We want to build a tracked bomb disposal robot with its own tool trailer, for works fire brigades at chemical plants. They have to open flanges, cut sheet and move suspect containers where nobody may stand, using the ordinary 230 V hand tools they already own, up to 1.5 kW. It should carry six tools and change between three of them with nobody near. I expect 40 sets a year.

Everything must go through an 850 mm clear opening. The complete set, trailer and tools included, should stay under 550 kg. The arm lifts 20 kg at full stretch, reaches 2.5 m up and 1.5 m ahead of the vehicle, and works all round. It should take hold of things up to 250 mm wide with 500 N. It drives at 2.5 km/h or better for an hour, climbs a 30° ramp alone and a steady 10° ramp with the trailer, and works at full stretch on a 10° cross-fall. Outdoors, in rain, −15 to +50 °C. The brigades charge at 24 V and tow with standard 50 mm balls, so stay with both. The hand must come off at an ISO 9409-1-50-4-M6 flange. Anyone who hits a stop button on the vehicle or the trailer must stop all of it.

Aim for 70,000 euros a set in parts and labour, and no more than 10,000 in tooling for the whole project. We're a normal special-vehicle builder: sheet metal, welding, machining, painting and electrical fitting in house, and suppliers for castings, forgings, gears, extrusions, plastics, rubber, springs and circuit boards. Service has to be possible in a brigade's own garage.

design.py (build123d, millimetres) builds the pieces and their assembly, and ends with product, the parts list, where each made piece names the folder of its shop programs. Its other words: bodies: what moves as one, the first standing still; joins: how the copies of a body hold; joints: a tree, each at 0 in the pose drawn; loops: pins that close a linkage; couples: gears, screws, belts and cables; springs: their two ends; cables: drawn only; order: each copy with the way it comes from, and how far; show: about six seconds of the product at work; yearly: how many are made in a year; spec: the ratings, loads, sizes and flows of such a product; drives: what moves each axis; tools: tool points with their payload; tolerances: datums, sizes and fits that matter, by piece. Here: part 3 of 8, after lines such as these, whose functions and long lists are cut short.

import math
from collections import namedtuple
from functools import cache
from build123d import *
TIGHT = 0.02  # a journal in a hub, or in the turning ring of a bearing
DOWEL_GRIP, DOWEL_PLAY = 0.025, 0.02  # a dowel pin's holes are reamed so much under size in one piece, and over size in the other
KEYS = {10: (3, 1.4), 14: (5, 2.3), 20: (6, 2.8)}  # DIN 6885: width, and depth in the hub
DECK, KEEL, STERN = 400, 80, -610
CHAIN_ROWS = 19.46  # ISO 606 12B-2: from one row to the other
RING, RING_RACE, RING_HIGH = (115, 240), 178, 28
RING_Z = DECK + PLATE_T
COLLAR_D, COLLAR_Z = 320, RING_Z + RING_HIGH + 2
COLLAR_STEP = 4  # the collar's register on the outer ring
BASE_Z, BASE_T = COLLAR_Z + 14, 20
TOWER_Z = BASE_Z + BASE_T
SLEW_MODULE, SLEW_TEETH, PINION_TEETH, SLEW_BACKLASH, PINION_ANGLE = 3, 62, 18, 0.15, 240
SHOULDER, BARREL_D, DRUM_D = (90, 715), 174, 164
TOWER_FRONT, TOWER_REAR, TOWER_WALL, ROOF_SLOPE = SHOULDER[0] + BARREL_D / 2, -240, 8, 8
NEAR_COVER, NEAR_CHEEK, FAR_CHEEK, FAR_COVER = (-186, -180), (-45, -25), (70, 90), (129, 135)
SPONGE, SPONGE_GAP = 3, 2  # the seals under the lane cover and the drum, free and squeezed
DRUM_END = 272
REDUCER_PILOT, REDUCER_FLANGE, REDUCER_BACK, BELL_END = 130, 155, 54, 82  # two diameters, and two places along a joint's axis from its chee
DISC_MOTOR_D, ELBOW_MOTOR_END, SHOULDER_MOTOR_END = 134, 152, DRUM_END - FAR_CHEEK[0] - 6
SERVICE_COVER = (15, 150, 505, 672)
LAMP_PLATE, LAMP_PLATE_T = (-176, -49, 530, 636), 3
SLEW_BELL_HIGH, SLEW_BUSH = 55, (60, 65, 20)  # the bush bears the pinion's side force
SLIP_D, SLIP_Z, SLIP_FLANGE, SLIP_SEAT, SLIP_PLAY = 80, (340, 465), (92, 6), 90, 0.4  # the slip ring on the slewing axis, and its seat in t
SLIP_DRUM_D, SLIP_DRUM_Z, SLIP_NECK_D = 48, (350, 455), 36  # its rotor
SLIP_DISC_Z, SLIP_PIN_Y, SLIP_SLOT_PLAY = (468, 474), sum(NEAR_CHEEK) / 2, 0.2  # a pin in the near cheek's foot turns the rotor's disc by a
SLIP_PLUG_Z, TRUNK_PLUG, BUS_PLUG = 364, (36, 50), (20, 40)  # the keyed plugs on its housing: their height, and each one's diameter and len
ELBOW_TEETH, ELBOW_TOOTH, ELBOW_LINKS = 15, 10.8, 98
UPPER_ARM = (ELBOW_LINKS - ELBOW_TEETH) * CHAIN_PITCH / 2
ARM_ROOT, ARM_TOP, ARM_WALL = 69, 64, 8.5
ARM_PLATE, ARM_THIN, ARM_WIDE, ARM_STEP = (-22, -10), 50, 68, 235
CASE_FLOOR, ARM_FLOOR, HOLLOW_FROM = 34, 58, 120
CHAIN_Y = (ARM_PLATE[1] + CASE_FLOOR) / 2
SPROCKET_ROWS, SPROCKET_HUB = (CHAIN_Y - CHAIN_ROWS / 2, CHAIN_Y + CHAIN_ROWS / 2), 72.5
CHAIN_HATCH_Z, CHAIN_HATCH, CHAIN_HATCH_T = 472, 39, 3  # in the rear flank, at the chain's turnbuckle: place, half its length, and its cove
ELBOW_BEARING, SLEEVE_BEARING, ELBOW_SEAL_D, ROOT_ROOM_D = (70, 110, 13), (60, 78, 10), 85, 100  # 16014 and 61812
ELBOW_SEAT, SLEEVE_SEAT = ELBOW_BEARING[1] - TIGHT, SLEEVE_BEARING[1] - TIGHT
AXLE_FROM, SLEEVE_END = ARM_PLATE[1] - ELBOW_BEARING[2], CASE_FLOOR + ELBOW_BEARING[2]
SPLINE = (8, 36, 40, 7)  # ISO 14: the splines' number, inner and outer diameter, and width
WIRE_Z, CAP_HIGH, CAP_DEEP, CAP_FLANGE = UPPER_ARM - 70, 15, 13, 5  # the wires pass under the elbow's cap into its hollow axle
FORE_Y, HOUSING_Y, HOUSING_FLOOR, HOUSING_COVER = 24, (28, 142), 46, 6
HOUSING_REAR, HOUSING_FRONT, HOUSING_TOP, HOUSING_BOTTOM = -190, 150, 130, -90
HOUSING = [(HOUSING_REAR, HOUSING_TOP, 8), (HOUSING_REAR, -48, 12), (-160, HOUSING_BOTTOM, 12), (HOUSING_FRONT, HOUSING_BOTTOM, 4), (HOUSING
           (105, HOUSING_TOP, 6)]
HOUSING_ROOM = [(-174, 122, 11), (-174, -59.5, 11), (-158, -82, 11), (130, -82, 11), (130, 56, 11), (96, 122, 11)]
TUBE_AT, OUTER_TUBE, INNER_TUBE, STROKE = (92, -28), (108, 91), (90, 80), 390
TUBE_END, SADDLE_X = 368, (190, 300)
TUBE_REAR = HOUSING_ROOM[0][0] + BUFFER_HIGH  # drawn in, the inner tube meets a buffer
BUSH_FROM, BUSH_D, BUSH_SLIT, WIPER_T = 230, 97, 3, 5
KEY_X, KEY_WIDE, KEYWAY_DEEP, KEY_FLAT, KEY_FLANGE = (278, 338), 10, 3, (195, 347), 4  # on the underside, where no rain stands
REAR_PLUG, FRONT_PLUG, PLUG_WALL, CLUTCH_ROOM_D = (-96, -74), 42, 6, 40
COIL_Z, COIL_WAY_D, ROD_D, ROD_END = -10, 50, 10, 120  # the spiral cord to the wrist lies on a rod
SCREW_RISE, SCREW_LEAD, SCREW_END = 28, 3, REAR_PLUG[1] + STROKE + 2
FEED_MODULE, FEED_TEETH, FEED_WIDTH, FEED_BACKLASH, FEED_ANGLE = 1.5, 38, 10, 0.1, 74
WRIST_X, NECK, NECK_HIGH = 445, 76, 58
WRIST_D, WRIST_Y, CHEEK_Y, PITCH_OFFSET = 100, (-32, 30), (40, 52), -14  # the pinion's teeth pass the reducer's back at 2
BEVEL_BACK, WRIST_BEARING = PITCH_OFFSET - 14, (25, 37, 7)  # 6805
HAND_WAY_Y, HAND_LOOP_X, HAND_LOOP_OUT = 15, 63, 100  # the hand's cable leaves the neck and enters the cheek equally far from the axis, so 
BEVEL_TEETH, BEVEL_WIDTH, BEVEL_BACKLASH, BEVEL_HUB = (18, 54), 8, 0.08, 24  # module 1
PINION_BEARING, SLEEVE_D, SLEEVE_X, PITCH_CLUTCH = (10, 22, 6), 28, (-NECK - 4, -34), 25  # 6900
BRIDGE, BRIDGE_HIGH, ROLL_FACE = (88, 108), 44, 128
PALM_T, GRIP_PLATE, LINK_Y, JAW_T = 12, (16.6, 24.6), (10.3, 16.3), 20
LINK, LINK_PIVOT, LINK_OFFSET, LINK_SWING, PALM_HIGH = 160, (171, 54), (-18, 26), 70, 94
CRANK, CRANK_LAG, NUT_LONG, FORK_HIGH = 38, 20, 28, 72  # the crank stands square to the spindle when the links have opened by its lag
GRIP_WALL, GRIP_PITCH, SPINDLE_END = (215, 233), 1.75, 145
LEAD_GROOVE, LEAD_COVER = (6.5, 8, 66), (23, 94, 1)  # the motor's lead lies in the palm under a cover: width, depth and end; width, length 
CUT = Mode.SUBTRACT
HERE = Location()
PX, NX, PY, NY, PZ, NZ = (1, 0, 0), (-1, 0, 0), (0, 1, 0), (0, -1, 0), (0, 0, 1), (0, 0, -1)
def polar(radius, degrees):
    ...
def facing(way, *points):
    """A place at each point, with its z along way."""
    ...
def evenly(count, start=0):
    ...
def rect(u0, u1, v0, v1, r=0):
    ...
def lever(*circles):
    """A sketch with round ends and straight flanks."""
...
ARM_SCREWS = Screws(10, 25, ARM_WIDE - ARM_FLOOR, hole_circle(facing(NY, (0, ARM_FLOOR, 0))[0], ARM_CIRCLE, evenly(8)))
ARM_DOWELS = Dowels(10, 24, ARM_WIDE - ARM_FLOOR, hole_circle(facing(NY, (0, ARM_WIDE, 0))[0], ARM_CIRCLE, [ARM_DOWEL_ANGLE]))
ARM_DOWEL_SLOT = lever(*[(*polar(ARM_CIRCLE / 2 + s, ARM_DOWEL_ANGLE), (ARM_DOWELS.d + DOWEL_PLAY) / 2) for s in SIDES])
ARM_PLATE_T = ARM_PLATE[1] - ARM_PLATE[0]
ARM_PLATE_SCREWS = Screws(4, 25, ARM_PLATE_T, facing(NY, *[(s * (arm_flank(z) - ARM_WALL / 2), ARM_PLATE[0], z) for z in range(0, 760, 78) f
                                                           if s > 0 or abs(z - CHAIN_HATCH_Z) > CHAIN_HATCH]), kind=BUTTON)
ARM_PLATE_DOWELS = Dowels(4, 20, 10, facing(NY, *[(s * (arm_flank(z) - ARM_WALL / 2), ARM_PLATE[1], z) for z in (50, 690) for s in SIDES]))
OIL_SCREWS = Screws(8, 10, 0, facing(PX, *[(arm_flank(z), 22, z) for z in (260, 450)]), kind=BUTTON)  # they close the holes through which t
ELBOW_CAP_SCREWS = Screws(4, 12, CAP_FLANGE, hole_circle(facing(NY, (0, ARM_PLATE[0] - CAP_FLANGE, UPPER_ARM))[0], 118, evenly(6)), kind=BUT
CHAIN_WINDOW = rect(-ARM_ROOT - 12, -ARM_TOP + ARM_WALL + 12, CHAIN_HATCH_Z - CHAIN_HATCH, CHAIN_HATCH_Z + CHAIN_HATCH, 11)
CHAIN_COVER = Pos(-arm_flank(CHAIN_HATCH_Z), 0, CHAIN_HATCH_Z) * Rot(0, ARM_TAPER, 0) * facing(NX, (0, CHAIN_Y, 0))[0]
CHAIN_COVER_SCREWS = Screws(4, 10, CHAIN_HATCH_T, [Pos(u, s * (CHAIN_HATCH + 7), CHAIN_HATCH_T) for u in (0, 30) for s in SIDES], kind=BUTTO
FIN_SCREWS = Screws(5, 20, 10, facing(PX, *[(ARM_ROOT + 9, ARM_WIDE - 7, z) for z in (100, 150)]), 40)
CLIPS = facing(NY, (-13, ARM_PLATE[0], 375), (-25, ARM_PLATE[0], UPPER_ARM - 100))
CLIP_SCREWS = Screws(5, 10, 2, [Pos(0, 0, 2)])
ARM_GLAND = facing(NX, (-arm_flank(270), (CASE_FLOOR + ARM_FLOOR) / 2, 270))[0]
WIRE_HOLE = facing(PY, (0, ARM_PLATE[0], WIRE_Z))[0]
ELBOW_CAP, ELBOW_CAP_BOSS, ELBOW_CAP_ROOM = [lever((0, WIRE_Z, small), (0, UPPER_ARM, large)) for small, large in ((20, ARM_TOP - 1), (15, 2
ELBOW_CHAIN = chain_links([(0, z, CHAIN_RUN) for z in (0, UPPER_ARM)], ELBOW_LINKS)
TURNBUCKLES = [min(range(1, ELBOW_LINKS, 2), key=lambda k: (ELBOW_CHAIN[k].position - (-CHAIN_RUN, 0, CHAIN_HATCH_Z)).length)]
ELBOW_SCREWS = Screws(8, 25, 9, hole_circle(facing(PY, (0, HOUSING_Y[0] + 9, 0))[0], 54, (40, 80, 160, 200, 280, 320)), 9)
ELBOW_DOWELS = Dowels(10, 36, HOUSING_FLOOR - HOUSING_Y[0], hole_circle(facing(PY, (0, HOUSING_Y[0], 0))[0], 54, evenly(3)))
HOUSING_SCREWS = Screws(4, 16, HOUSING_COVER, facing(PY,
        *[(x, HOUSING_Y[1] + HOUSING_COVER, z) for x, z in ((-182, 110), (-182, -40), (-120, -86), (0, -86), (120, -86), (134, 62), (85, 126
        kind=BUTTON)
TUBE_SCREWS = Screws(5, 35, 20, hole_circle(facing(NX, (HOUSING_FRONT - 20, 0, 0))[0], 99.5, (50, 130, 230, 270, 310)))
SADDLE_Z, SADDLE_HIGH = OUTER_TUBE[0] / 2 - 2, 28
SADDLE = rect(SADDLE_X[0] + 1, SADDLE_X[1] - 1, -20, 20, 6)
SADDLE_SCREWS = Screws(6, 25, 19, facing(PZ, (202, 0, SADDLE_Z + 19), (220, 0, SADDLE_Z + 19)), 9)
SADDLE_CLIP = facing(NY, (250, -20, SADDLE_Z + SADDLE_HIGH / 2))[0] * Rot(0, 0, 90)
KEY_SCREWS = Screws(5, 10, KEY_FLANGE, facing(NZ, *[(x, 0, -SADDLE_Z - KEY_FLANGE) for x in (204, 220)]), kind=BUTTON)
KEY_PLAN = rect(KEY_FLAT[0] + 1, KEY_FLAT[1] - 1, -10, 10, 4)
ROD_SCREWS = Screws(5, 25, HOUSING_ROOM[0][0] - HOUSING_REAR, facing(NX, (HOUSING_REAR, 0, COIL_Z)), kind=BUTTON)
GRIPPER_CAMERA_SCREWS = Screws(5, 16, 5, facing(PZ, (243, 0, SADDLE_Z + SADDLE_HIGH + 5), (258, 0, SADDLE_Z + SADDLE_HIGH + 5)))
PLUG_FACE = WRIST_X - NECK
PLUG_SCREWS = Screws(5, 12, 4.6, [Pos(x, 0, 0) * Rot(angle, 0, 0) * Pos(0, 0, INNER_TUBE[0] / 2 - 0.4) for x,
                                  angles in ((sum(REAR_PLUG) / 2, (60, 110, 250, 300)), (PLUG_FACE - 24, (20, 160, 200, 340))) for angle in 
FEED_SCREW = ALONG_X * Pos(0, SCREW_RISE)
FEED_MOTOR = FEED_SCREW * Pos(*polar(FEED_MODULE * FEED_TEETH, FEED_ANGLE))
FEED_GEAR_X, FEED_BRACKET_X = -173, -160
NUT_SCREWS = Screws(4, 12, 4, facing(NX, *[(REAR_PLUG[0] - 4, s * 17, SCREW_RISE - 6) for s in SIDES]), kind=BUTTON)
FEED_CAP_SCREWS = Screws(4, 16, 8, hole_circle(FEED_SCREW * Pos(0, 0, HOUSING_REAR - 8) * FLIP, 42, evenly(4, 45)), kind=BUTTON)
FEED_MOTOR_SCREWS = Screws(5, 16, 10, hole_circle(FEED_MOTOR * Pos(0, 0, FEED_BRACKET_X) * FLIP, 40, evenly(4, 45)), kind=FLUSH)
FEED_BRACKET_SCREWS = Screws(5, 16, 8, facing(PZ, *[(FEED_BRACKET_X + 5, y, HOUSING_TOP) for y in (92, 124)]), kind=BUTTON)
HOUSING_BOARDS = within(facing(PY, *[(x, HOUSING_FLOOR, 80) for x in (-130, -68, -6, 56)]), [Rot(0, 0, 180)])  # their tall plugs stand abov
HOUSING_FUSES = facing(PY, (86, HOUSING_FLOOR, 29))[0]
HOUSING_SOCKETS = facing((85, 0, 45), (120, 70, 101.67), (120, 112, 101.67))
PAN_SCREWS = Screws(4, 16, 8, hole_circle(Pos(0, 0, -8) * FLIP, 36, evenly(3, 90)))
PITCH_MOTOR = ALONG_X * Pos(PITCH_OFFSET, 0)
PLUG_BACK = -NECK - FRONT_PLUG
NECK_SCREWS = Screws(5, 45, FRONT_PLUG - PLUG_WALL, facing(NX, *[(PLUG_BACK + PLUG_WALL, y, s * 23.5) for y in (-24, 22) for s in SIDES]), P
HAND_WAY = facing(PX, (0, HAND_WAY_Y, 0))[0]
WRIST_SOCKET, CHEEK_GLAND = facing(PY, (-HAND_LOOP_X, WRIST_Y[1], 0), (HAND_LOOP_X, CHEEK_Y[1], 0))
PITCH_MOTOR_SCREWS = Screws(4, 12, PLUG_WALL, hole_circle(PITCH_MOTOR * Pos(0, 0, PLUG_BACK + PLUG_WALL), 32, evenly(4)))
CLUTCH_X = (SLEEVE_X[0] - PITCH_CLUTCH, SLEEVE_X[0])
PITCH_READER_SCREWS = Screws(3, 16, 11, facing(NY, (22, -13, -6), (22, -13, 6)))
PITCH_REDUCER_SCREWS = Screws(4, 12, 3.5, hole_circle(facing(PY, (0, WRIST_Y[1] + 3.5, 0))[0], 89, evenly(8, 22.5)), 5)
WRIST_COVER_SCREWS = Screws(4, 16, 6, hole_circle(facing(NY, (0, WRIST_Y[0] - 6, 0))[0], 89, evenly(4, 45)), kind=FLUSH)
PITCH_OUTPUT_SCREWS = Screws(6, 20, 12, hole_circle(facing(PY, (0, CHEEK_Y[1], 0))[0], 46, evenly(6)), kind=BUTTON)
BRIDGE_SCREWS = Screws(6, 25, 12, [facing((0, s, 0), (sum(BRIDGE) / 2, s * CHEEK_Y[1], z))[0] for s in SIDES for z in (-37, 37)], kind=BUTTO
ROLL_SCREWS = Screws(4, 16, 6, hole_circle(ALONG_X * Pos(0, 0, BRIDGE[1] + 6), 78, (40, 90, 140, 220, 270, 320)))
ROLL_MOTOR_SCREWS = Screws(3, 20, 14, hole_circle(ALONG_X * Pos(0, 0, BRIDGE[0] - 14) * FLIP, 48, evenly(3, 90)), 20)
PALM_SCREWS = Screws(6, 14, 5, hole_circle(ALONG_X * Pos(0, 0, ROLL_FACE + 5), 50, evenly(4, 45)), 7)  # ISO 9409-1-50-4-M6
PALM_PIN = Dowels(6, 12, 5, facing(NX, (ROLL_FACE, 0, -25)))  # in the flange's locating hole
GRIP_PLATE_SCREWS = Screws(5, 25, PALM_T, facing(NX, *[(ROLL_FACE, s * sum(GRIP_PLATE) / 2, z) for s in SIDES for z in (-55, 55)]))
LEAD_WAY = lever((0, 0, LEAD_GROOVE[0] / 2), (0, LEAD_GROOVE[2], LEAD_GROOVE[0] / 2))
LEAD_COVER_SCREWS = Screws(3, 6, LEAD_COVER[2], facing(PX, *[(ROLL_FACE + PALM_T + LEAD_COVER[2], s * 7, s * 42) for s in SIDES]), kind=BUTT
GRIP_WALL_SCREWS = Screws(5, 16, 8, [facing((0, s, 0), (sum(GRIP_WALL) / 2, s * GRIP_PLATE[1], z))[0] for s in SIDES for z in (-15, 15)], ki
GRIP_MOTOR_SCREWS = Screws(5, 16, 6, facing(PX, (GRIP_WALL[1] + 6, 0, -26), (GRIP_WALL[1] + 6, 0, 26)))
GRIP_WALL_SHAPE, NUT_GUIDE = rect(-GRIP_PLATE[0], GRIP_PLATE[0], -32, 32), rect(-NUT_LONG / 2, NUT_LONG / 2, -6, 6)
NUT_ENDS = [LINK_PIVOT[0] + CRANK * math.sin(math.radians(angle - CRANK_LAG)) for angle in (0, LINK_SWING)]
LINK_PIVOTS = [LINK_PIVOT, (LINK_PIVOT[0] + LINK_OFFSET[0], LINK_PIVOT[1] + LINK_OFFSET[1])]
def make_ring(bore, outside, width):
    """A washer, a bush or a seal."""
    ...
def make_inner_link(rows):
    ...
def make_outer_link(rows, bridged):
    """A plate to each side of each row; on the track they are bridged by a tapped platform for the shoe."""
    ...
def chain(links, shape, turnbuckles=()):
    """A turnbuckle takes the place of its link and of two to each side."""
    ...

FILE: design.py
def make_slewing_ring_inner():
    with BuildPart() as ring:
        top = RING_Z + RING_HIGH
        turned([(RING[0], RING_Z), (RING_RACE, RING_Z), (RING_RACE, RING_Z + 8), (RING_RACE + 14, RING_Z + 15), (RING_RACE, RING_Z + 22), (RING_RACE, top),
                (RING[0], top)])
        tap(INNER_RING_SCREWS)
        tap(SLEW_GEAR_SCREWS)
    return ring.part


def make_slewing_ring_outer():
    race = RING_RACE + 0.1
    with BuildPart() as ring:
        turned([(race, RING_Z + 2), (RING[1], RING_Z + 2), (RING[1], COLLAR_Z), (race, COLLAR_Z), (race, RING_Z + 22), (race + 14, RING_Z + 15),
                (race, RING_Z + 8)])
        tap(OUTER_RING_SCREWS)
    return ring.part


def make_slew_gear():
    foot = RING_Z + RING_HIGH
    with BuildPart() as gear:
        plan(gear_outline(SLEW_MODULE, SLEW_TEETH, SLEW_BACKLASH), BASE_Z + 1, TOWER_Z - 1)
        turned([(0, foot - 4), (RING[0] - 0.06, foot - 4, 1), (RING[0] - 0.06, foot), (160, foot), (160, BASE_Z + 1), (0, BASE_Z + 1)])
        bores([HERE], 100, foot - 4, TOWER_Z)
        clear(SLEW_GEAR_SCREWS)
    return gear.part


def make_slew_slip_ring():
    """The housing, with its two plugs mated; rings, brushes and bearings are inside it."""
    (low, high), (wide, thick), pilot = SLIP_Z, SLIP_FLANGE, SLIP_SEAT - SLIP_PLAY
    with BuildPart() as housing:
        turned([(0, low), (SLIP_D, low, 2), (SLIP_D, DECK), (pilot, DECK), (pilot, DECK + 5, 1), (SLIP_D, DECK + 5), (SLIP_D, high, 2), (0, high)])
        plan(rect(-wide / 2, wide / 2, -wide / 2, wide / 2, 10), DECK - thick, DECK)
        for socket, (d, long) in ((TRUNK_SOCKET, TRUNK_PLUG), (BUS_SOCKET, BUS_PLUG)):
            turned([(0, -d / 2), (d, -d / 2), (d, long, d / 5), (0, long)], socket)
        bores([HERE], SLIP_DRUM_D + 0.1, SLIP_DRUM_Z[0] - 0.1, SLIP_DRUM_Z[1] + 0.1)
        bores([HERE], SLIP_NECK_D + 0.1, SLIP_DRUM_Z[1], high)
        clear(SLIP_SCREWS)
    return housing.part


def make_slew_slip_ring_rotor():
    """The pin floats in the slot, so that the rotor's bearings carry nothing of the turret."""
    (low, high), half = SLIP_DISC_Z, (SLIP_PINS.d + SLIP_SLOT_PLAY) / 2
    with BuildPart() as rotor:
        rods([HERE], SLIP_DRUM_D, *SLIP_DRUM_Z)
        rods([HERE], SLIP_NECK_D, SLIP_DRUM_Z[1], low)
        rods([HERE], SLIP_D, low, high)
        plan(lever((0, SLIP_PIN_Y + 2, half), (0, -SLIP_D, half)), low, high, CUT)
        chamfer(rotor.faces().sort_by(Axis.Z)[-1].edges(), 1)
    return rotor.part


def make_turret_collar():
    register, under = RING[1] + 0.04, COLLAR_Z - COLLAR_STEP
    with BuildPart() as collar:
        turned([(COLLAR_D - 12, RING_Z + 2), (COLLAR_D, RING_Z + 2), (COLLAR_D, BASE_Z, 1), (196, BASE_Z), (196, COLLAR_Z), (register, COLLAR_Z),
                (register, under, 0.5), (COLLAR_D - 12, under)])
        clear(OUTER_RING_SCREWS)
        clear(COLLAR_SCREWS)
        grip_dowels(COLLAR_DOWELS)
    return collar.part


def make_turret_floor():
    with BuildPart() as floor:
        plan(rect(TOWER_REAR, TOWER_FRONT, NEAR_COVER[0], FAR_COVER[1], 3), BASE_Z, TOWER_Z)
        bores([HERE], 198, BASE_Z, TOWER_Z)
        bores([PINION], 66, -BASE_T, 0)
        tap(COLLAR_SCREWS, 2)
        clear(CHEEK_SCREWS)
        clear(SLEW_BELL_SCREWS)
        meet_dowels(COLLAR_DOWELS)
        meet_dowels(SLEW_BELL_DOWELS, BASE_T)
        grip_dowels(CHEEK_DOWELS)
    return floor.part


def cheek(y, drive):
    with BuildPart() as plate:
        side(TOWER, *y)
        bores([drive], REDUCER_PILOT + 0.04, 0, 20)
        bores(facing(PY, (WAY_X, y[0], WAY_Z)), 36, 0, 20)
        tap(placed(REDUCER_SCREWS, [drive]), 3)
        tap(CHEEK_SCREWS)
        blind_holes([seat * FLIP for seat in CHEEK_DOWELS.seats], CHEEK_DOWELS.d + DOWEL_PLAY, CHEEK_DOWELS.proud + 2)
        clear(LANE_SCREWS)
        if drive is ELBOW_DRIVE:
            tap(board_studs(AMPLIFIER, TOWER_BOARDS))
            tap(placed(FUSE_BLOCK_SCREWS, [TOWER_FUSES]))
            grip_dowels(SLIP_PINS, blind=True)
    return plate.part


def make_far_cheek():
    return cheek(FAR_CHEEK, SHOULDER_DRIVE)


def make_near_cheek():
    return cheek(NEAR_CHEEK, ELBOW_DRIVE)


def make_far_wall():
    with BuildPart() as wall:
        side(strip(TOWER_PATH, TOWER_WALL), FAR_CHEEK[1], FAR_COVER[0])
        tap(FAR_COVER_SCREWS)
    return wall.part


def make_near_wall():
    with BuildPart() as wall:
        side(strip(TOWER_PATH, TOWER_WALL), NEAR_COVER[1], NEAR_CHEEK[0])
        tap(NEAR_COVER_SCREWS)
        bores(TURRET_LAMPS + CORD_GLANDS + [CONDUIT], 20, -TOWER_WALL, 0)
        bores([AERIAL], 12.5, -TOWER_WALL, 0)
        clear(placed(AERIAL_SCREWS, [AERIAL]))
    return wall.part


def make_lane_cover():
    with BuildPart() as cover:
        side(strip(LANE_PATH, TOWER_WALL), NEAR_CHEEK[1], FAR_CHEEK[0])
        tap(LANE_SCREWS)
    return cover.part


@cache
def make_lane_seal():
    """Drawn free: a foot of the lane cover squeezes it."""
    with BuildPart() as seal:
        plan(rect(0, TOWER_WALL, NEAR_CHEEK[1], FAR_CHEEK[0]), TOWER_Z, TOWER_Z + SPONGE)
    return seal.part


def make_near_cover():
    with BuildPart() as cover:
        side(TOWER, *NEAR_COVER)
        side(rect(22, 133, 576, 612, 10), *NEAR_COVER, CUT)  # behind the service cover
        bores([VIDEO_SOCKET], 12, -6, 0)
        clear(NEAR_COVER_SCREWS)
        tap(SERVICE_SCREWS)
    return cover.part


def make_far_cover():
    with BuildPart() as cover:
        side(TOWER, *FAR_COVER)
        bores([SHOULDER_DRIVE], DISC_MOTOR_D + 12, 0, 100)  # passes the motor, and its leads beside the bell
        clear(FAR_COVER_SCREWS)
    return cover.part


def make_lamp_plate():
    """The two lamps draw it onto the tower's front."""
    with BuildPart() as plate:
        across(rect(*LAMP_PLATE, 4), TOWER_FRONT, TOWER_FRONT + LAMP_PLATE_T)
        bores(TURRET_LAMPS, 20.5, 0, LAMP_PLATE_T)
    return plate.part


def make_service_cover():
    with BuildPart() as cover:
        side(rect(*SERVICE_COVER, 10), NEAR_COVER[0] - 5, NEAR_COVER[0])
        bores([SERVICE_GLAND], 12, -5, 0)
        bores([SERVICE_SOCKET], 20, -5, 0)
        clear(SERVICE_SCREWS)
    return cover.part


def make_aerial():
    with BuildPart() as aerial:
        rods([HERE], 90, 0, 14)
        rods([HERE], 56, 0, 46)
        turned([(0, -6), (132, -6, 3), (132, 14, 5), (0, 20)], Pos(0, 0, 48) * Rot(14, -12, 0))
        tap(AERIAL_SCREWS)
    return aerial.part


def make_slew_bell():
    with BuildPart() as bell:
        turned([(SLEW_BUSH[1], 0, 1), (98, 0, 1), (98, SLEW_BELL_HIGH, 1), (SLEW_BUSH[1], SLEW_BELL_HIGH, 1)])
        tap(placed(SLEW_BELL_SCREWS, [PINION.inverse()]))
        grip_dowels(placed(SLEW_BELL_DOWELS, [PINION.inverse()]), blind=True)
        tap(SLEW_MOTOR_SCREWS)
        bores([SLEW_READER], 12, -18, 1)
    return bell.part


def make_slew_motor():
    z, pilot = SLEW_BELL_HIGH, SLEW_BUSH[1] - 0.05
    with BuildPart() as motor:
        turned([(20.1, z - 3), (pilot, z - 3), (pilot, z), (98, z), (98, z + 8), (72, z + 8), (72, z + 85), (63, z + 85), (63, z + 195, 3), (0, z + 195),
                (0, z + 40), (20.1, z + 40)])
        clear(SLEW_MOTOR_SCREWS)
    return motor.part


def keyed(d, z0, z1, mode=Mode.ADD, over=0):
    """A shaft or bore with its DIN 6885 key on +x; a shaft may be over or under its nominal size."""
    wide, high = KEYS[d]
    flank, top = (0.03, 0.2) if mode == Mode.ADD else (0, 0)  # the key's play in its hub
    rods([HERE], d + over, z0, z1, mode)
    plan(rect(0, d / 2 + high - top, flank - wide / 2, wide / 2 - flank), z0, z1, mode)


@cache
def make_motor_shaft(d, z0, z1, inside, over=TIGHT):
    """A gearmotor's output: keyed from z0 to z1, and plain on into its bearings."""
    with BuildPart() as shaft:
        keyed(d, z0, z1, over=over)
        rods([HERE], d + over, min(z0, inside), max(z1, inside))
    return shaft.part


def spline_outline(play=0):
    """Straight-sided splines; a shaft is smaller by its play."""
    count, inner, outer, wide = SPLINE
    half = wide / 2 - play / 2
    foot, tip = math.sqrt((inner / 2 - 0.5) ** 2 - half ** 2), math.sqrt((outer / 2 - play) ** 2 - half ** 2)
    return [tuple(Vector(u, v).rotate(Axis.Z, angle))[:2] for angle in evenly(count) for u, v in ((foot, -half), (tip, -half), (tip, half), (foot, half))]


def make_slew_clutch():
    with BuildPart() as clutch:
        turned([(0, 0), (SLEW_BUSH[0], 0, 1), (SLEW_BUSH[0], 31), (52, 31), (52, 46, 1), (0, 46)])
        keyed(20, -BASE_T + 1, 0, over=TIGHT)
        keyed(20, 18, 46, CUT)
    return clutch.part


def make_slew_pinion():
    with BuildPart() as pinion:
        plan(gear_outline(SLEW_MODULE, PINION_TEETH, SLEW_BACKLASH), -BASE_T + 1, 0)
        keyed(20, -BASE_T, 0, CUT)
    return pinion.part


# ---------------------------------------------------------------- Shoulder and elbow drives: z runs outward from the cheek's inner face
@cache
def make_reducer_case():
    with BuildPart() as case:
        turned([(96.1, 0), (REDUCER_PILOT, 0, 1), (REDUCER_PILOT, 20), (REDUCER_FLANGE, 20), (REDUCER_FLANGE, 34), (128, 34), (128, REDUCER_BACK),
                (30.1, REDUCER_BACK), (30.1, 30.1), (104.1, 30.1), (104.1, 12), (96.1, 12)])
        clear(REDUCER_SCREWS)
        tap(BELL_SCREWS)
        tap(READER_SCREWS)
    return case.part


def reducer_output(face):
    turned([(0, face), (96, face), (96, 12.1), (104, 12.1), (104, 30), (0, 30)])

def make_shoulder_output():
    face = ARM_WIDE - FAR_CHEEK[0]
    with BuildPart() as output:
        reducer_output(face)
        turned([(0, face - 4), (40, face - 4, 1), (40, face), (0, face)])
        tap(placed(ARM_SCREWS, [SHOULDER_OUTPUT.inverse() * UPPER]))
        grip_dowels(placed(ARM_DOWELS, [SHOULDER_OUTPUT.inverse() * UPPER]))
    return output.part


def make_elbow_output():
    with BuildPart() as output:
        reducer_output(0)
        rods([HERE], SPLINE[1] - 0.2, NEAR_CHEEK[1] - CASE_FLOOR, 0)
        plan(spline_outline(0.1), NEAR_CHEEK[1] - CASE_FLOOR, 0)  # it floats in the sleeve, so the two reducers do not strain each other
    return output.part


@cache
def make_reducer_input():
    with BuildPart() as shaft:
        rods([HERE], 30, 30.2, REDUCER_BACK + 0.5)
        keyed(14, REDUCER_BACK + 0.5, REDUCER_BACK + 12)
    return shaft.part


@cache
def make_joint_clutch():
    with BuildPart() as clutch:
        turned([(0, REDUCER_BACK + 0.5), (50, REDUCER_BACK + 0.5), (50, BELL_END - 4, 1), (0, BELL_END - 4)])
        keyed(14, REDUCER_BACK, BELL_END, CUT)
    return clutch.part


@cache
def make_encoder_reader():
    with BuildPart() as reader:
        plan(rect(-40, -29.5, -11, 11, 2), REDUCER_BACK, REDUCER_BACK + READER_SCREWS.grip)
        clear(READER_SCREWS)
    return reader.part


@cache
def make_motor_bell():
    with BuildPart() as bell:
        turned([(86, REDUCER_BACK, 1), (120, REDUCER_BACK, 1), (120, BELL_END, 1), (86, BELL_END, 1)])
        clear(BELL_SCREWS)
        tap(DISC_MOTOR_SCREWS)
        bores(facing((*polar(1, READER_WAY), 0), (0, 0, REDUCER_BACK + 12)), 7, 40, 62)
    return bell.part


@cache
def make_disc_motor(end):
    with BuildPart() as motor:
        turned([(14.1, BELL_END - 3), (85.95, BELL_END - 3), (85.95, BELL_END), (DISC_MOTOR_D, BELL_END), (DISC_MOTOR_D, end, 3), (0, end), (0, BELL_END + 30),
                (14.1, BELL_END + 30)])
        clear(DISC_MOTOR_SCREWS._replace(sunk=end))
        if end == SHOULDER_MOTOR_END:
            tap(DRUM_SCREWS)
    return motor.part


def make_shoulder_drum():
    rim, end = FAR_COVER[1] - FAR_CHEEK[0] + SPONGE_GAP, DRUM_END - FAR_CHEEK[0]
    with BuildPart() as drum:
        turned([(DRUM_D - 10, rim), (DRUM_D, rim), (DRUM_D, end - 8), (DRUM_D - 5, end - 2.5), (DRUM_D - 16, end), (0, end), (0, SHOULDER_MOTOR_END),
                (DRUM_D - 10, SHOULDER_MOTOR_END)])
        clear(DRUM_SCREWS)
    return drum.part


def make_drum_seal():
    """Drawn free: the drum's rim squeezes it against the far cover."""
    return make_ring(DRUM_D - 16, DRUM_D, SPONGE)


# ---------------------------------------------------------------- Upper arm
def make_upper_arm():
    with BuildPart() as arm:
        side(ARM_OUTLINE, ARM_PLATE[1], ARM_WIDE)
        side(rect(-ARM_ROOT, ARM_ROOT, UPPER_ARM - ARM_STEP, UPPER_ARM + ARM_ROOT), ARM_THIN, ARM_WIDE, CUT)
        side(CHAIN_ROOM, ARM_PLATE[1], CASE_FLOOR, CUT)
        side(ARM_HOLLOW, CASE_FLOOR, ARM_FLOOR, CUT)
        side(CHAIN_WINDOW, ARM_PLATE[1], CASE_FLOOR, CUT)  # two spanners go straight in
        bores([ALONG_Y], 40.04, ARM_FLOOR, ARM_WIDE)
        bores([ALONG_Y, ELBOW_AXIS], ELBOW_SEAT, CASE_FLOOR, SLEEVE_END)
        bores([ALONG_Y], ROOT_ROOM_D, SLEEVE_END, ARM_FLOOR)
        bores([ELBOW_AXIS], ELBOW_SEAL_D, SLEEVE_END, ARM_THIN)
        clear(ARM_SCREWS)
        side(ARM_DOWEL_SLOT, ARM_FLOOR, ARM_WIDE, CUT)
        tap(ARM_PLATE_SCREWS)
        grip_dowels(ARM_PLATE_DOWELS, blind=True)
        tap(OIL_SCREWS)
        tap(FIN_SCREWS)
        tap(placed(CHAIN_COVER_SCREWS, [CHAIN_COVER]))
        bores([ARM_GLAND], 20, -16, 1)
    return arm.part


def make_arm_plate():
    with BuildPart() as plate:
        side(ARM_OUTLINE, *ARM_PLATE)
        bores([ALONG_Y], SLEEVE_SEAT, *ARM_PLATE)
        bores([ELBOW_AXIS], ELBOW_SEAT, *ARM_PLATE)
        bores([WIRE_HOLE], 18, 0, ARM_PLATE_T)
        clear(ARM_PLATE_SCREWS)
        meet_dowels(ARM_PLATE_DOWELS)
        for screws in (ELBOW_CAP_SCREWS, placed(CLIP_SCREWS, CLIPS)):
            tap(screws, 4)
    return plate.part


def make_arm_fin():
    with BuildPart() as fin:
        side([(arm_flank(60), 60), (ARM_ROOT + 34, 70, 6), (ARM_ROOT + 34, 150, 20), (ARM_ROOT + 10, 215, 6), (arm_flank(215), 215)], ARM_WIDE - 20, ARM_WIDE)
        clear(FIN_SCREWS._replace(grip=11))
    return fin.part


def make_chain_cover():
    with BuildPart() as cover:
        plan(rect(ARM_PLATE[0] + 2 - CHAIN_Y, 38, -CHAIN_HATCH - 15, CHAIN_HATCH + 15, 6), 0, CHAIN_HATCH_T)
        clear(CHAIN_COVER_SCREWS)
    return cover.part


def elbow_sprocket(journal, hub, start, shoulder, end):
    """Along z, across the upper arm: the journal in the side plate, two rows of teeth, and the journal in the arm."""
    near, far = journal + TIGHT, ELBOW_BEARING[0] + TIGHT
    turned([(0, start), (near, start, 1), (near, shoulder), (hub, shoulder), (hub, SPROCKET_ROWS[0]), (0, SPROCKET_ROWS[0])])
    turned([(0, SPROCKET_ROWS[0]), (SPROCKET_HUB, SPROCKET_ROWS[0]), (SPROCKET_HUB, CASE_FLOOR), (far, CASE_FLOOR), (far, end, 1), (0, end)])
    for y in SPROCKET_ROWS:
        plan(sprocket_outline(ELBOW_TEETH), y - ELBOW_TOOTH / 2, y + ELBOW_TOOTH / 2)


def make_elbow_sleeve():
    with BuildPart() as sleeve:
        elbow_sprocket(SLEEVE_BEARING[0], 65, ARM_PLATE[0], ARM_PLATE[0] + SLEEVE_BEARING[2], SLEEVE_END)
        bores([HERE], SPLINE[1], ARM_PLATE[0], SLEEVE_END)
        plan(spline_outline(), ARM_PLATE[0], SLEEVE_END, CUT)
    return sleeve.part


def make_elbow_axle():
    face, from_forearm = FORE_Y + HOUSING_Y[0], [(UPPER * ELBOW_AXIS).inverse() * FORE]
    with BuildPart() as axle:
        elbow_sprocket(ELBOW_BEARING[0], SPROCKET_HUB, AXLE_FROM, ARM_PLATE[1], face)
        turned([(0, face), (25.96, face), (25.96, face + 4, 0.5), (0, face + 4)])
        bores([HERE], 18, AXLE_FROM, face + 4)
        tap(placed(ELBOW_SCREWS, from_forearm))
        grip_dowels(placed(ELBOW_DOWELS, from_forearm))
    return axle.part


def elbow_link(k):
    rows = (-CHAIN_ROWS / 2, CHAIN_ROWS / 2)
    return make_inner_link(rows) if k % 2 else make_outer_link(rows, False)


def make_elbow_chain():
    return chain(ELBOW_CHAIN, elbow_link, TURNBUCKLES)


def make_elbow_cap():
    """Its flange holds the bearing's outer ring and clears the inner one."""
    face = ARM_PLATE[0]
    with BuildPart() as cap:
        side(ELBOW_CAP, face - CAP_FLANGE, face)
        side(ELBOW_CAP_BOSS, face - CAP_HIGH, face)
        side(ELBOW_CAP_ROOM, face - CAP_DEEP, face, CUT)
        bores([ELBOW_AXIS], ELBOW_BEARING[1] + 0.5, AXLE_FROM, face)
        bores([ELBOW_AXIS], ROOT_ROOM_D, AXLE_FROM - 1, face)
        clear(ELBOW_CAP_SCREWS)
    return cap.part


@cache
def make_cable_clip():
    with BuildPart() as clip:
        plan(rect(-9, 26, -8, 8, 3), 0, CLIP_SCREWS.grip)
        side(disc(34, 26, 17), -8, 8)
        side(disc(30, 26, 17.5), -8, 8, CUT)
        clear(CLIP_SCREWS)
    return clip.part


# ---------------------------------------------------------------- Forearm
def make_elbow_housing():
    with BuildPart() as housing:
        side(HOUSING, *HOUSING_Y)
        side(HOUSING_ROOM, HOUSING_FLOOR, HOUSING_Y[1], CUT)
        bores([ALONG_Y], 26, HOUSING_Y[0], HOUSING_FLOOR)
        bores([ON_TUBE * ALONG_X], OUTER_TUBE[1], 120, HOUSING_FRONT)
        bores([ON_TUBE * FEED_SCREW], 30, HOUSING_REAR, HOUSING_REAR + 14)
        bores([ON_TUBE * FEED_SCREW], 25, HOUSING_REAR, -170)
        bores(HOUSING_SOCKETS, 20, -17, 1)
        bores([PAN_BASE], 14.5, -8, 0)
        bores([Pos(-140, 60, HOUSING_BOTTOM)], 4.5, 0, 9)  # a drain
        meet_dowels(ELBOW_DOWELS)
        for screws in (ELBOW_SCREWS, placed(TUBE_SCREWS, [ON_TUBE]), placed(ROD_SCREWS, [ON_TUBE]), FEED_BRACKET_SCREWS, placed(PAN_SCREWS, [PAN_BASE])):
            clear(screws)
        for screws in (HOUSING_SCREWS, placed(FEED_CAP_SCREWS, [ON_TUBE]), board_studs(AMPLIFIER, HOUSING_BOARDS), placed(FUSE_BLOCK_SCREWS, [HOUSING_FUSES])):
            tap(screws)
    return housing.part


def make_housing_cover():
    with BuildPart() as cover:
        side(HOUSING, HOUSING_Y[1], HOUSING_Y[1] + HOUSING_COVER)
        clear(HOUSING_SCREWS)
    return cover.part


def make_outer_tube():
    outside, inside = OUTER_TUBE
    with BuildPart() as tube:
        turned([(inside, HOUSING_FRONT), (outside, HOUSING_FRONT), (outside, TUBE_END, 1.5), (BUSH_D, TUBE_END, 0.5), (BUSH_D, BUSH_FROM), (inside, BUSH_FROM)],
               ALONG_X)
        plan(rect(*SADDLE_X, -30, 30), SADDLE_Z, outside, CUT)
        plan(rect(*KEY_FLAT, -30, 30), -outside, -SADDLE_Z, CUT)
        plan(key_outline(*KEY_X, KEY_WIDE), -outside, 0, CUT)
        tap(TUBE_SCREWS)
        tap(SADDLE_SCREWS, 2)
        tap(KEY_SCREWS)
    return tube.part


def make_guide_bush():
    """Slit along one side, so that frost and heat change the slit and not the bore. The key holds it in the outer tube."""
    bore, outside, end = INNER_TUBE[0] + 0.2, BUSH_D - 0.05, TUBE_END - WIPER_T
    with BuildPart() as bush:
        turned([(bore, BUSH_FROM, 1), (outside, BUSH_FROM, 1), (outside, end), (bore, end, 1)], ALONG_X)
        plan(key_outline(*KEY_X, KEY_WIDE + 0.5), -BUSH_D, 0, CUT)
        side(rect(BUSH_FROM, end, -BUSH_SLIT / 2, BUSH_SLIT / 2), 0, BUSH_D, CUT)
    return bush.part


def make_wiper():
    """Its tongue fills the keyway."""
    with BuildPart() as wiper:
        rods([ALONG_X], BUSH_D - 0.1, TUBE_END - WIPER_T, TUBE_END)
        bores([ALONG_X], INNER_TUBE[0] - 0.4, TUBE_END - WIPER_T, TUBE_END)
        across(rect(-KEY_WIDE / 2 - 0.1, KEY_WIDE / 2 + 0.1, -INNER_TUBE[0] / 2 - 1, KEYWAY_DEEP + 0.2 - INNER_TUBE[0] / 2), TUBE_END - WIPER_T, TUBE_END)
    return wiper.part


def key_outline(rear, front, wide):
    return lever((rear + KEY_WIDE / 2, 0, wide / 2), (front - KEY_WIDE / 2, 0, wide / 2))


def make_guide_key():
    with BuildPart() as key:
        plan(KEY_PLAN, -SADDLE_Z - KEY_FLANGE, -SADDLE_Z)
        plan(key_outline(*KEY_X, KEY_WIDE - 0.08), -SADDLE_Z, KEYWAY_DEEP - 0.3 - INNER_TUBE[0] / 2)
        clear(KEY_SCREWS)
    return key.part


def make_cord_rod():
    with BuildPart() as rod:
        rods(facing(PX, (0, 0, COIL_Z)), ROD_D, HOUSING_ROOM[0][0], ROD_END)
        tap(ROD_SCREWS)
    return rod.part


def make_saddle():
    with BuildPart() as saddle:
        plan(SADDLE, SADDLE_Z, SADDLE_Z + SADDLE_HIGH)
        clear(SADDLE_SCREWS)
        tap(GRIPPER_CAMERA_SCREWS)
        tap(placed(CLIP_SCREWS, [SADDLE_CLIP]))
    return saddle.part


def make_gripper_camera():
    foot = SADDLE_Z + SADDLE_HIGH
    with BuildPart() as camera:
        plan(rect(215, 330, -19, 19, 4), foot, foot + 5)
        across(rect(-26, 26, foot, foot + 44, 8), 268, 372)
        rods(facing(PX, (372, 0, foot + 22)), 36, 0, 14)
        across(rect(-26, 26, foot, foot + 46, 4), 208, 234)
        clear(GRIPPER_CAMERA_SCREWS)
    return camera.part


def keyway_outline():
    """Open at the front; its rear end meets the key at full stroke."""
    return key_outline(KEY_X[0] - STROKE, PLUG_FACE + KEY_WIDE / 2, KEY_WIDE)


def make_inner_tube():
    outside, inside = INNER_TUBE
    with BuildPart() as tube:
        turned([(inside, TUBE_REAR), (outside, TUBE_REAR), (outside, PLUG_FACE), (inside, PLUG_FACE)], ALONG_X)
        plan(keyway_outline(), -outside, KEYWAY_DEEP - outside / 2, CUT)
        clear(PLUG_SCREWS, 6)
    return tube.part


def make_rear_plug():
    """Lies well inside the tube, so that the lead screw stays free to give."""
    d, (rear, front) = INNER_TUBE[1] - 0.2, REAR_PLUG
    with BuildPart() as plug:
        turned([(0, rear), (d, rear, 1), (d, front, 1), (0, front)], ALONG_X)
        bores([FEED_SCREW], 18.5, rear, front)
        bores(facing(PX, (0, 0, COIL_Z)), COIL_WAY_D, rear, front)
        tap(NUT_SCREWS)
        tap(PLUG_SCREWS._replace(grip=2))
    return plug.part


def make_front_plug():
    d = INNER_TUBE[1] - 0.2
    with BuildPart() as plug:
        turned([(0, PLUG_BACK), (d, PLUG_BACK, 1), (d, -NECK, 1), (0, -NECK)], ALONG_X)
        bores([PITCH_MOTOR], 22, PLUG_BACK, -NECK)
        bores([PITCH_MOTOR], CLUTCH_ROOM_D, PLUG_BACK + PLUG_WALL, -NECK)
        bores([HAND_WAY], 12.5, PLUG_BACK, -NECK)
        clear(NECK_SCREWS)
        clear(PITCH_MOTOR_SCREWS)
        tap(placed(PLUG_SCREWS._replace(grip=2), [Pos(-WRIST_X, 0, 0)]))
    return plug.part


def make_lead_screw():
    with BuildPart() as screw:
        rods([HERE], 12, FEED_GEAR_X + FEED_WIDTH, SCREW_END)
        keyed(10, FEED_GEAR_X, FEED_GEAR_X + FEED_WIDTH)
        rods([HERE], 10, HOUSING_REAR - 5, FEED_GEAR_X)
    return screw.part


def make_lead_nut():
    rear, front = REAR_PLUG
    with BuildPart() as nut:
        rods([FEED_SCREW], 18, rear - 4, front)
        across([(-23, SCREW_RISE - 12, 3), (23, SCREW_RISE - 12, 3), (23, SCREW_RISE, 3), (7, SCREW_RISE + 10, 3), (-7, SCREW_RISE + 10, 3),
                (-23, SCREW_RISE, 3)], rear - 4, rear)
        bores([FEED_SCREW], 12.1, rear - 4, front)
        clear(NUT_SCREWS)
    return nut.part


@cache
def make_feed_gear():
    with BuildPart() as gear:
        plan(gear_outline(FEED_MODULE, FEED_TEETH, FEED_BACKLASH), 0, FEED_WIDTH)
        keyed(10, 0, FEED_WIDTH, CUT)
    return gear.part


def make_feed_cap():
    with BuildPart() as cap:
        turned([(0, HOUSING_REAR - 8), (52, HOUSING_REAR - 8, 1), (52, HOUSING_REAR), (25, HOUSING_REAR), (25, HOUSING_REAR - 6), (0, HOUSING_REAR - 6)])
        clear(placed(FEED_CAP_SCREWS, [FEED_SCREW.inverse()]))
    return cap.part


def make_feed_bracket():
    _, y, z = FEED_MOTOR.position
    with BuildPart() as bracket:
        across([(y - 27, z - 27, 10), (y + 27, z - 27, 10), (y + 27, 122 - TUBE_AT[1]), (y - 27, 122 - TUBE_AT[1])], FEED_BRACKET_X, FEED_BRACKET_X + 10)
        bores([FEED_MOTOR], 22, FEED_BRACKET_X, FEED_BRACKET_X + 10)
        clear(FEED_MOTOR_SCREWS)
        tap(placed(FEED_BRACKET_SCREWS, [ON_TUBE.inverse()]))
    return bracket.part


def make_feed_motor():
    face = FEED_BRACKET_X + 10
    with BuildPart() as motor:
        turned([(10.1, face - 3), (21.95, face - 3), (21.95, face), (52, face), (52, face + 195, 2), (0, face + 195), (0, face + 30), (10.1, face + 30)])
        tap(placed(FEED_MOTOR_SCREWS, [FEED_MOTOR.inverse()]))
    return motor.part


# ---------------------------------------------------------------- Wrist
def make_pitch_motor():
    face = PLUG_BACK
    with BuildPart() as motor:
        turned([(10.1, face + 3), (21.95, face + 3), (21.95, face), (42, face), (42, face - 175, 2), (0, face - 175), (0, face - 30), (10.1, face - 30)])
        tap(placed(PITCH_MOTOR_SCREWS, [PITCH_MOTOR.inverse()]))
    return motor.part


def flatted(z0, z1, mode=Mode.ADD, under=0):
    """The pinion's 10 mm stub with its flat, or the bore for it."""
    with BuildSketch(mode=Mode.PRIVATE) as shape:
        Circle(PINION_BEARING[0] / 2 + under)
        with Locations((9 + under, 0)):
            Rectangle(10, 10, mode=CUT)
    plan(shape.sketch, z0, z1, mode)


def make_pitch_clutch():
    rear, front = CLUTCH_X
    with BuildPart() as clutch:
        turned([(0, rear), (30, rear, 1), (30, front - 1, 1), (13, front - 1), (13, front), (0, front)])
        keyed(10, rear, rear + 13, CUT)
        flatted(rear + 13, front, CUT)
    return clutch.part


def make_pinion_sleeve():
    """Carries the pinion's two bearings; pressed into the wrist housing, its flange centres that on the front plug."""
    (rear, front), (_, seat, wide), flange, body = SLEEVE_X, PINION_BEARING, CLUTCH_ROOM_D - 0.03, SLEEVE_D + 0.04
    seat -= TIGHT / 2
    with BuildPart() as sleeve:
        turned([(seat, rear, 0.3), (flange, rear, 0.5), (flange, -NECK), (body, -NECK), (body, front, 0.5), (seat, front, 0.3), (seat, front - wide),
                (19, front - wide), (19, rear + wide), (seat, rear + wide)])
    return sleeve.part


def bevel_teeth(teeth, mate, apex, phase):
    """Straight teeth of module 1 that taper toward the apex, which lies above them on z; gives the corners of their root cone."""
    cone = math.hypot(teeth, mate) / 2
    heel, outward = Vector(teeth / 2, 0, -mate / 2), Vector(mate, 0, teeth).normalized()
    pitch_r, toe = cone * teeth / mate, 1 - BEVEL_WIDTH / cone  # of the spur gear on the back cone
    base_r = pitch_r * math.cos(math.radians(20))
    involute = lambda r: math.tan(math.acos(min(base_r / r, 1))) - math.acos(min(base_r / r, 1))
    half = lambda r: math.degrees((math.pi / 2 - BEVEL_BACKLASH) / (2 * pitch_r) + involute(pitch_r) - involute(r))
    sections = []
    for size in (1, toe):
        corner = lambda rise, s: (Vector(polar(pitch_r + rise, s * half(pitch_r + rise))) - (pitch_r, 0)) * size
        with BuildLine(mode=Mode.PRIVATE) as line:
            for s in SIDES:
                ThreePointArc(corner(-0.6, s), corner(0.2, s), corner(1, s))
            Line(corner(1, -1), corner(1, 1))
            Polyline(corner(-0.6, -1), corner(-1.6, -1), corner(-1.6, 1), corner(-0.6, 1))
        sections.append(Plane(heel * size + (0, 0, apex), outward, heel) * Face(line.wire()))
    tooth = Solid.make_loft([section.outer_wire() for section in sections], ruled=True)
    add([tooth.rotate(Axis.Z, angle) for angle in evenly(teeth, phase)])
    root = heel - outward * 1.25
    return [(2 * root.X * size, root.Z * size + apex) for size in (1, toe)]


def make_bevel_pinion():
    rear, front = SLEEVE_X
    with BuildPart() as pinion:
        heel, toe = bevel_teeth(*BEVEL_TEETH, 0, 0)
        turned([(0, rear), (PINION_BEARING[0] + TIGHT / 2, rear), (PINION_BEARING[0] + TIGHT / 2, front), (13, front), (13, heel[1] - 1), heel, toe, (0, toe[1])])
        flatted(rear - 11, rear, under=TIGHT / 4)
    return pinion.part


def make_bevel_wheel():
    with BuildPart() as wheel:
        heel, toe = bevel_teeth(*BEVEL_TEETH[::-1], PITCH_OFFSET, 180 / BEVEL_TEETH[1])
        turned([(0, BEVEL_BACK), (heel[0], BEVEL_BACK), heel, toe, (BEVEL_HUB, toe[1]), (BEVEL_HUB, -8), (0, -8)])
        keyed(10, BEVEL_BACK, -8, CUT)
    return wheel.part


def make_pitch_reader():
    with BuildPart() as reader:
        side(rect(16.5, 27, -10, 10, 2), -2 - PITCH_READER_SCREWS.grip, -2)
        clear(PITCH_READER_SCREWS)
    return reader.part


def wrist_outline():
    with BuildSketch() as shape:
        Circle(WRIST_D / 2)
        Rectangle(NECK, NECK_HIGH, align=(Align.MAX, Align.CENTER))
        fillet(shape.vertices().filter_by_position(Axis.X, 1 - NECK, 0), 11)
    return shape.sketch


def make_wrist_housing():
    with BuildPart() as housing:
        side(wrist_outline(), *WRIST_Y)
        bores([ALONG_Y], 78, *WRIST_Y)
        bores([PITCH_MOTOR], SLEEVE_D, -NECK, -20)
        bores([HAND_WAY], 17, -NECK, -20)
        bores([WRIST_SOCKET], 16, HAND_WAY_Y - WRIST_Y[1] + 4, 0)
        bores([WRIST_SOCKET], 14.5, HAND_WAY_Y - WRIST_Y[1], 0)
        for screws in (NECK_SCREWS, PITCH_REDUCER_SCREWS, WRIST_COVER_SCREWS):
            tap(screws)
    return housing.part


def make_wrist_cover():
    face, journal, shoulder = WRIST_Y[0], WRIST_BEARING[0] + TIGHT / 2, WRIST_BEARING[2] - CHEEK_Y[1]
    with BuildPart() as cover:
        turned([(0, -CHEEK_Y[1]), (journal, -CHEEK_Y[1], 0.6), (journal, shoulder), (28, shoulder), (28, face - 6), (WRIST_D, face - 6, 1), (WRIST_D, face),
                (77.95, face), (77.95, face + 2, 0.5), (72, face + 2), (72, face - 2), (0, face - 2)], ALONG_Y)
        clear(WRIST_COVER_SCREWS)
    return cover.part


def make_wrist_plug():
    with BuildPart() as plug:
        turned([(0, 10), (19, 10, 1), (19, 22, 1), (16, 22), (16, 36), (12, 42), (0, 42)])
    return plug.part


def make_pitch_reducer():
    face = WRIST_Y[1]
    with BuildPart() as case:
        turned([(14.1, -2), (66, -2), (66, face - 4), (77.95, face - 4), (77.95, face), (WRIST_D, face), (WRIST_D, face + 8.5, 1), (58.1, face + 8.5),
                (58.1, face), (62.1, face), (62.1, 20), (14.1, 20)], ALONG_Y)
        clear(PITCH_REDUCER_SCREWS)
        tap(PITCH_READER_SCREWS)
    return case.part


def make_pitch_output():
    with BuildPart() as output:
        turned([(0, 20.1), (62, 20.1), (62, WRIST_Y[1] - 0.1), (58, WRIST_Y[1] - 0.1), (58, CHEEK_Y[0]), (22, CHEEK_Y[0]), (22, CHEEK_Y[0] + 4, 0.5),
                (0, CHEEK_Y[0] + 4)], ALONG_Y)
        tap(PITCH_OUTPUT_SCREWS)
    return output.part


def make_pitch_input():
    with BuildPart() as shaft:
        rods([HERE], 14, -8, 19.9)
        keyed(10, BEVEL_BACK, -8, over=TIGHT)
    return shaft.part


def wrist_cheek():
    return [(-38, -38, 37), (66, -38, 30), (BRIDGE[0], -BRIDGE_HIGH, 10), (BRIDGE[1], -BRIDGE_HIGH, 3), (BRIDGE[1], BRIDGE_HIGH, 3),
            (BRIDGE[0], BRIDGE_HIGH, 10), (66, 38, 30), (-38, 38, 37)]


def make_drive_cheek():
    with BuildPart() as plate:
        side(wrist_cheek(), *CHEEK_Y)
        bores([ALONG_Y], 22.03, *CHEEK_Y)
        bores([CHEEK_GLAND], 16, CHEEK_Y[0] - CHEEK_Y[1], 0)
        clear(PITCH_OUTPUT_SCREWS)
        clear(BRIDGE_SCREWS)
    return plate.part


def make_idle_cheek():
    with BuildPart() as plate:
        side(wrist_cheek(), -CHEEK_Y[1], -CHEEK_Y[0])
        bores([ALONG_Y], WRIST_BEARING[1] - TIGHT, -CHEEK_Y[1], -CHEEK_Y[0])
        clear(BRIDGE_SCREWS)
    return plate.part


def make_wrist_bridge():
    with BuildPart() as bridge:
        across(rect(-CHEEK_Y[0], CHEEK_Y[0], -BRIDGE_HIGH, BRIDGE_HIGH), *BRIDGE)
        bores([ALONG_X], 64.04, *BRIDGE)
        tap(BRIDGE_SCREWS)
        tap(ROLL_SCREWS)
    return bridge.part


def make_roll_reducer():
    with BuildPart() as case:
        turned([(22.1, BRIDGE[0]), (64, BRIDGE[0], 0.5), (64, BRIDGE[1]), (88, BRIDGE[1]), (88, BRIDGE[1] + 6), (70, BRIDGE[1] + 6), (70, ROLL_FACE - 2),
                (63.1, ROLL_FACE - 2), (63.1, 119), (66.1, 119), (66.1, 112), (22.1, 112)], ALONG_X)
        clear(ROLL_SCREWS)
        tap(ROLL_MOTOR_SCREWS)
    return case.part


def make_roll_output():
    with BuildPart() as output:
        turned([(12.5, 112.1), (66, 112.1), (66, 118.9), (63, 118.9), (63, ROLL_FACE), (31.5, ROLL_FACE), (31.5, ROLL_FACE - 4), (12.5, ROLL_FACE - 4)],
               ALONG_X)
        tap(PALM_SCREWS)
        meet_dowels(PALM_PIN)
    return output.part


def make_roll_motor():
    with BuildPart() as stator:
        turned([(12.5, 54), (58, 54, 3), (58, BRIDGE[0]), (36.4, BRIDGE[0]), (36.4, 60), (12.5, 60)], ALONG_X)
        clear(ROLL_MOTOR_SCREWS)
    return stator.part

def make_roll_rotor():
    with BuildPart() as rotor:
        turned([(22, 60.1), (36, 60.1), (36, BRIDGE[0] - 0.1), (22, BRIDGE[0] - 0.1)], ALONG_X)
    return rotor.part


def make_wave_generator():
    with BuildPart() as generator:
        turned([(14, 62), (22, 62), (22, 111.9), (14, 111.9)], ALONG_X)
    return generator.part


# ---------------------------------------------------------------- Gripper
def make_palm():
    with BuildPart() as palm:
        across(rect(-GRIP_PLATE[1] - 2, GRIP_PLATE[1] + 2, -PALM_HIGH, PALM_HIGH, 6), ROLL_FACE, ROLL_FACE + PALM_T)
        bores([ALONG_X], 17, ROLL_FACE, ROLL_FACE + PALM_T)
        across(LEAD_WAY, ROLL_FACE + PALM_T - LEAD_GROOVE[1], ROLL_FACE + PALM_T, CUT)
        clear(PALM_SCREWS)
        clear(GRIP_PLATE_SCREWS)
        tap(LEAD_COVER_SCREWS, 6)
        grip_dowels(PALM_PIN, blind=True)
    return palm.part


def make_lead_cover():
    wide, long, thick = LEAD_COVER
    with BuildPart() as cover:
        across(rect(-wide / 2, wide / 2, -long / 2, long / 2, 3), ROLL_FACE + PALM_T, ROLL_FACE + PALM_T + thick)
        clear(LEAD_COVER_SCREWS)
    return cover.part


@cache
def make_gripper_plate():
    """The left one as it stands; the right one is turned over."""
    rear = ROLL_FACE + PALM_T
    half = [(rear, PALM_HIGH, 3), (167, PALM_HIGH, 14), (191, 60, 14), (GRIP_WALL[1], 32, 4)]
    with BuildPart() as plate:
        side([(x, -z, r) for x, z, r in half] + half[::-1], *GRIP_PLATE)
        side(rect(NUT_ENDS[0] - NUT_LONG / 2, NUT_ENDS[1] + NUT_LONG / 2, -6.15, 6.15), *GRIP_PLATE, CUT)
        bores(facing(PY, *[(x, 0, s * z) for x, z in LINK_PIVOTS for s in SIDES]), 12, *GRIP_PLATE)
        clear(GRIP_WALL_SCREWS)
        tap(GRIP_PLATE_SCREWS)
    return plate.part


def make_gripper_wall():
    with BuildPart() as wall:
        across(GRIP_WALL_SHAPE, *GRIP_WALL)
        bores([ALONG_X], 18, *GRIP_WALL)
        tap(GRIP_WALL_SCREWS)
        tap(GRIP_MOTOR_SCREWS)
    return wall.part


def make_gripper_motor():
    face = GRIP_WALL[1]
    with BuildPart() as motor:
        turned([(12.1, face - 6), (17.95, face - 6), (17.95, face), (42, face), (42, face + 102, 2), (0, face + 102), (0, face + 30), (12.1, face + 30)],
               ALONG_X)
        across(rect(-12, 12, -32, 32, 5), face, face + 6)
        bores([ALONG_X], 12.1, face - 6, face + 30)
        clear(GRIP_MOTOR_SCREWS)
    return motor.part


def make_gripper_spindle():
    with BuildPart() as spindle:
        rods([ALONG_X], 12, SPINDLE_END, GRIP_WALL[1] + 29.9)
    return spindle.part


def nut_fork():
    with BuildSketch() as fork:
        Rectangle(NUT_LONG, FORK_HIGH)
        with Locations((0, -FORK_HIGH / 2), (0, FORK_HIGH / 2)):
            SlotCenterToCenter(FORK_HIGH - 2 * (LINK_PIVOT[1] - CRANK) + 1, 8.08, rotation=90, mode=CUT)
    return fork.sketch
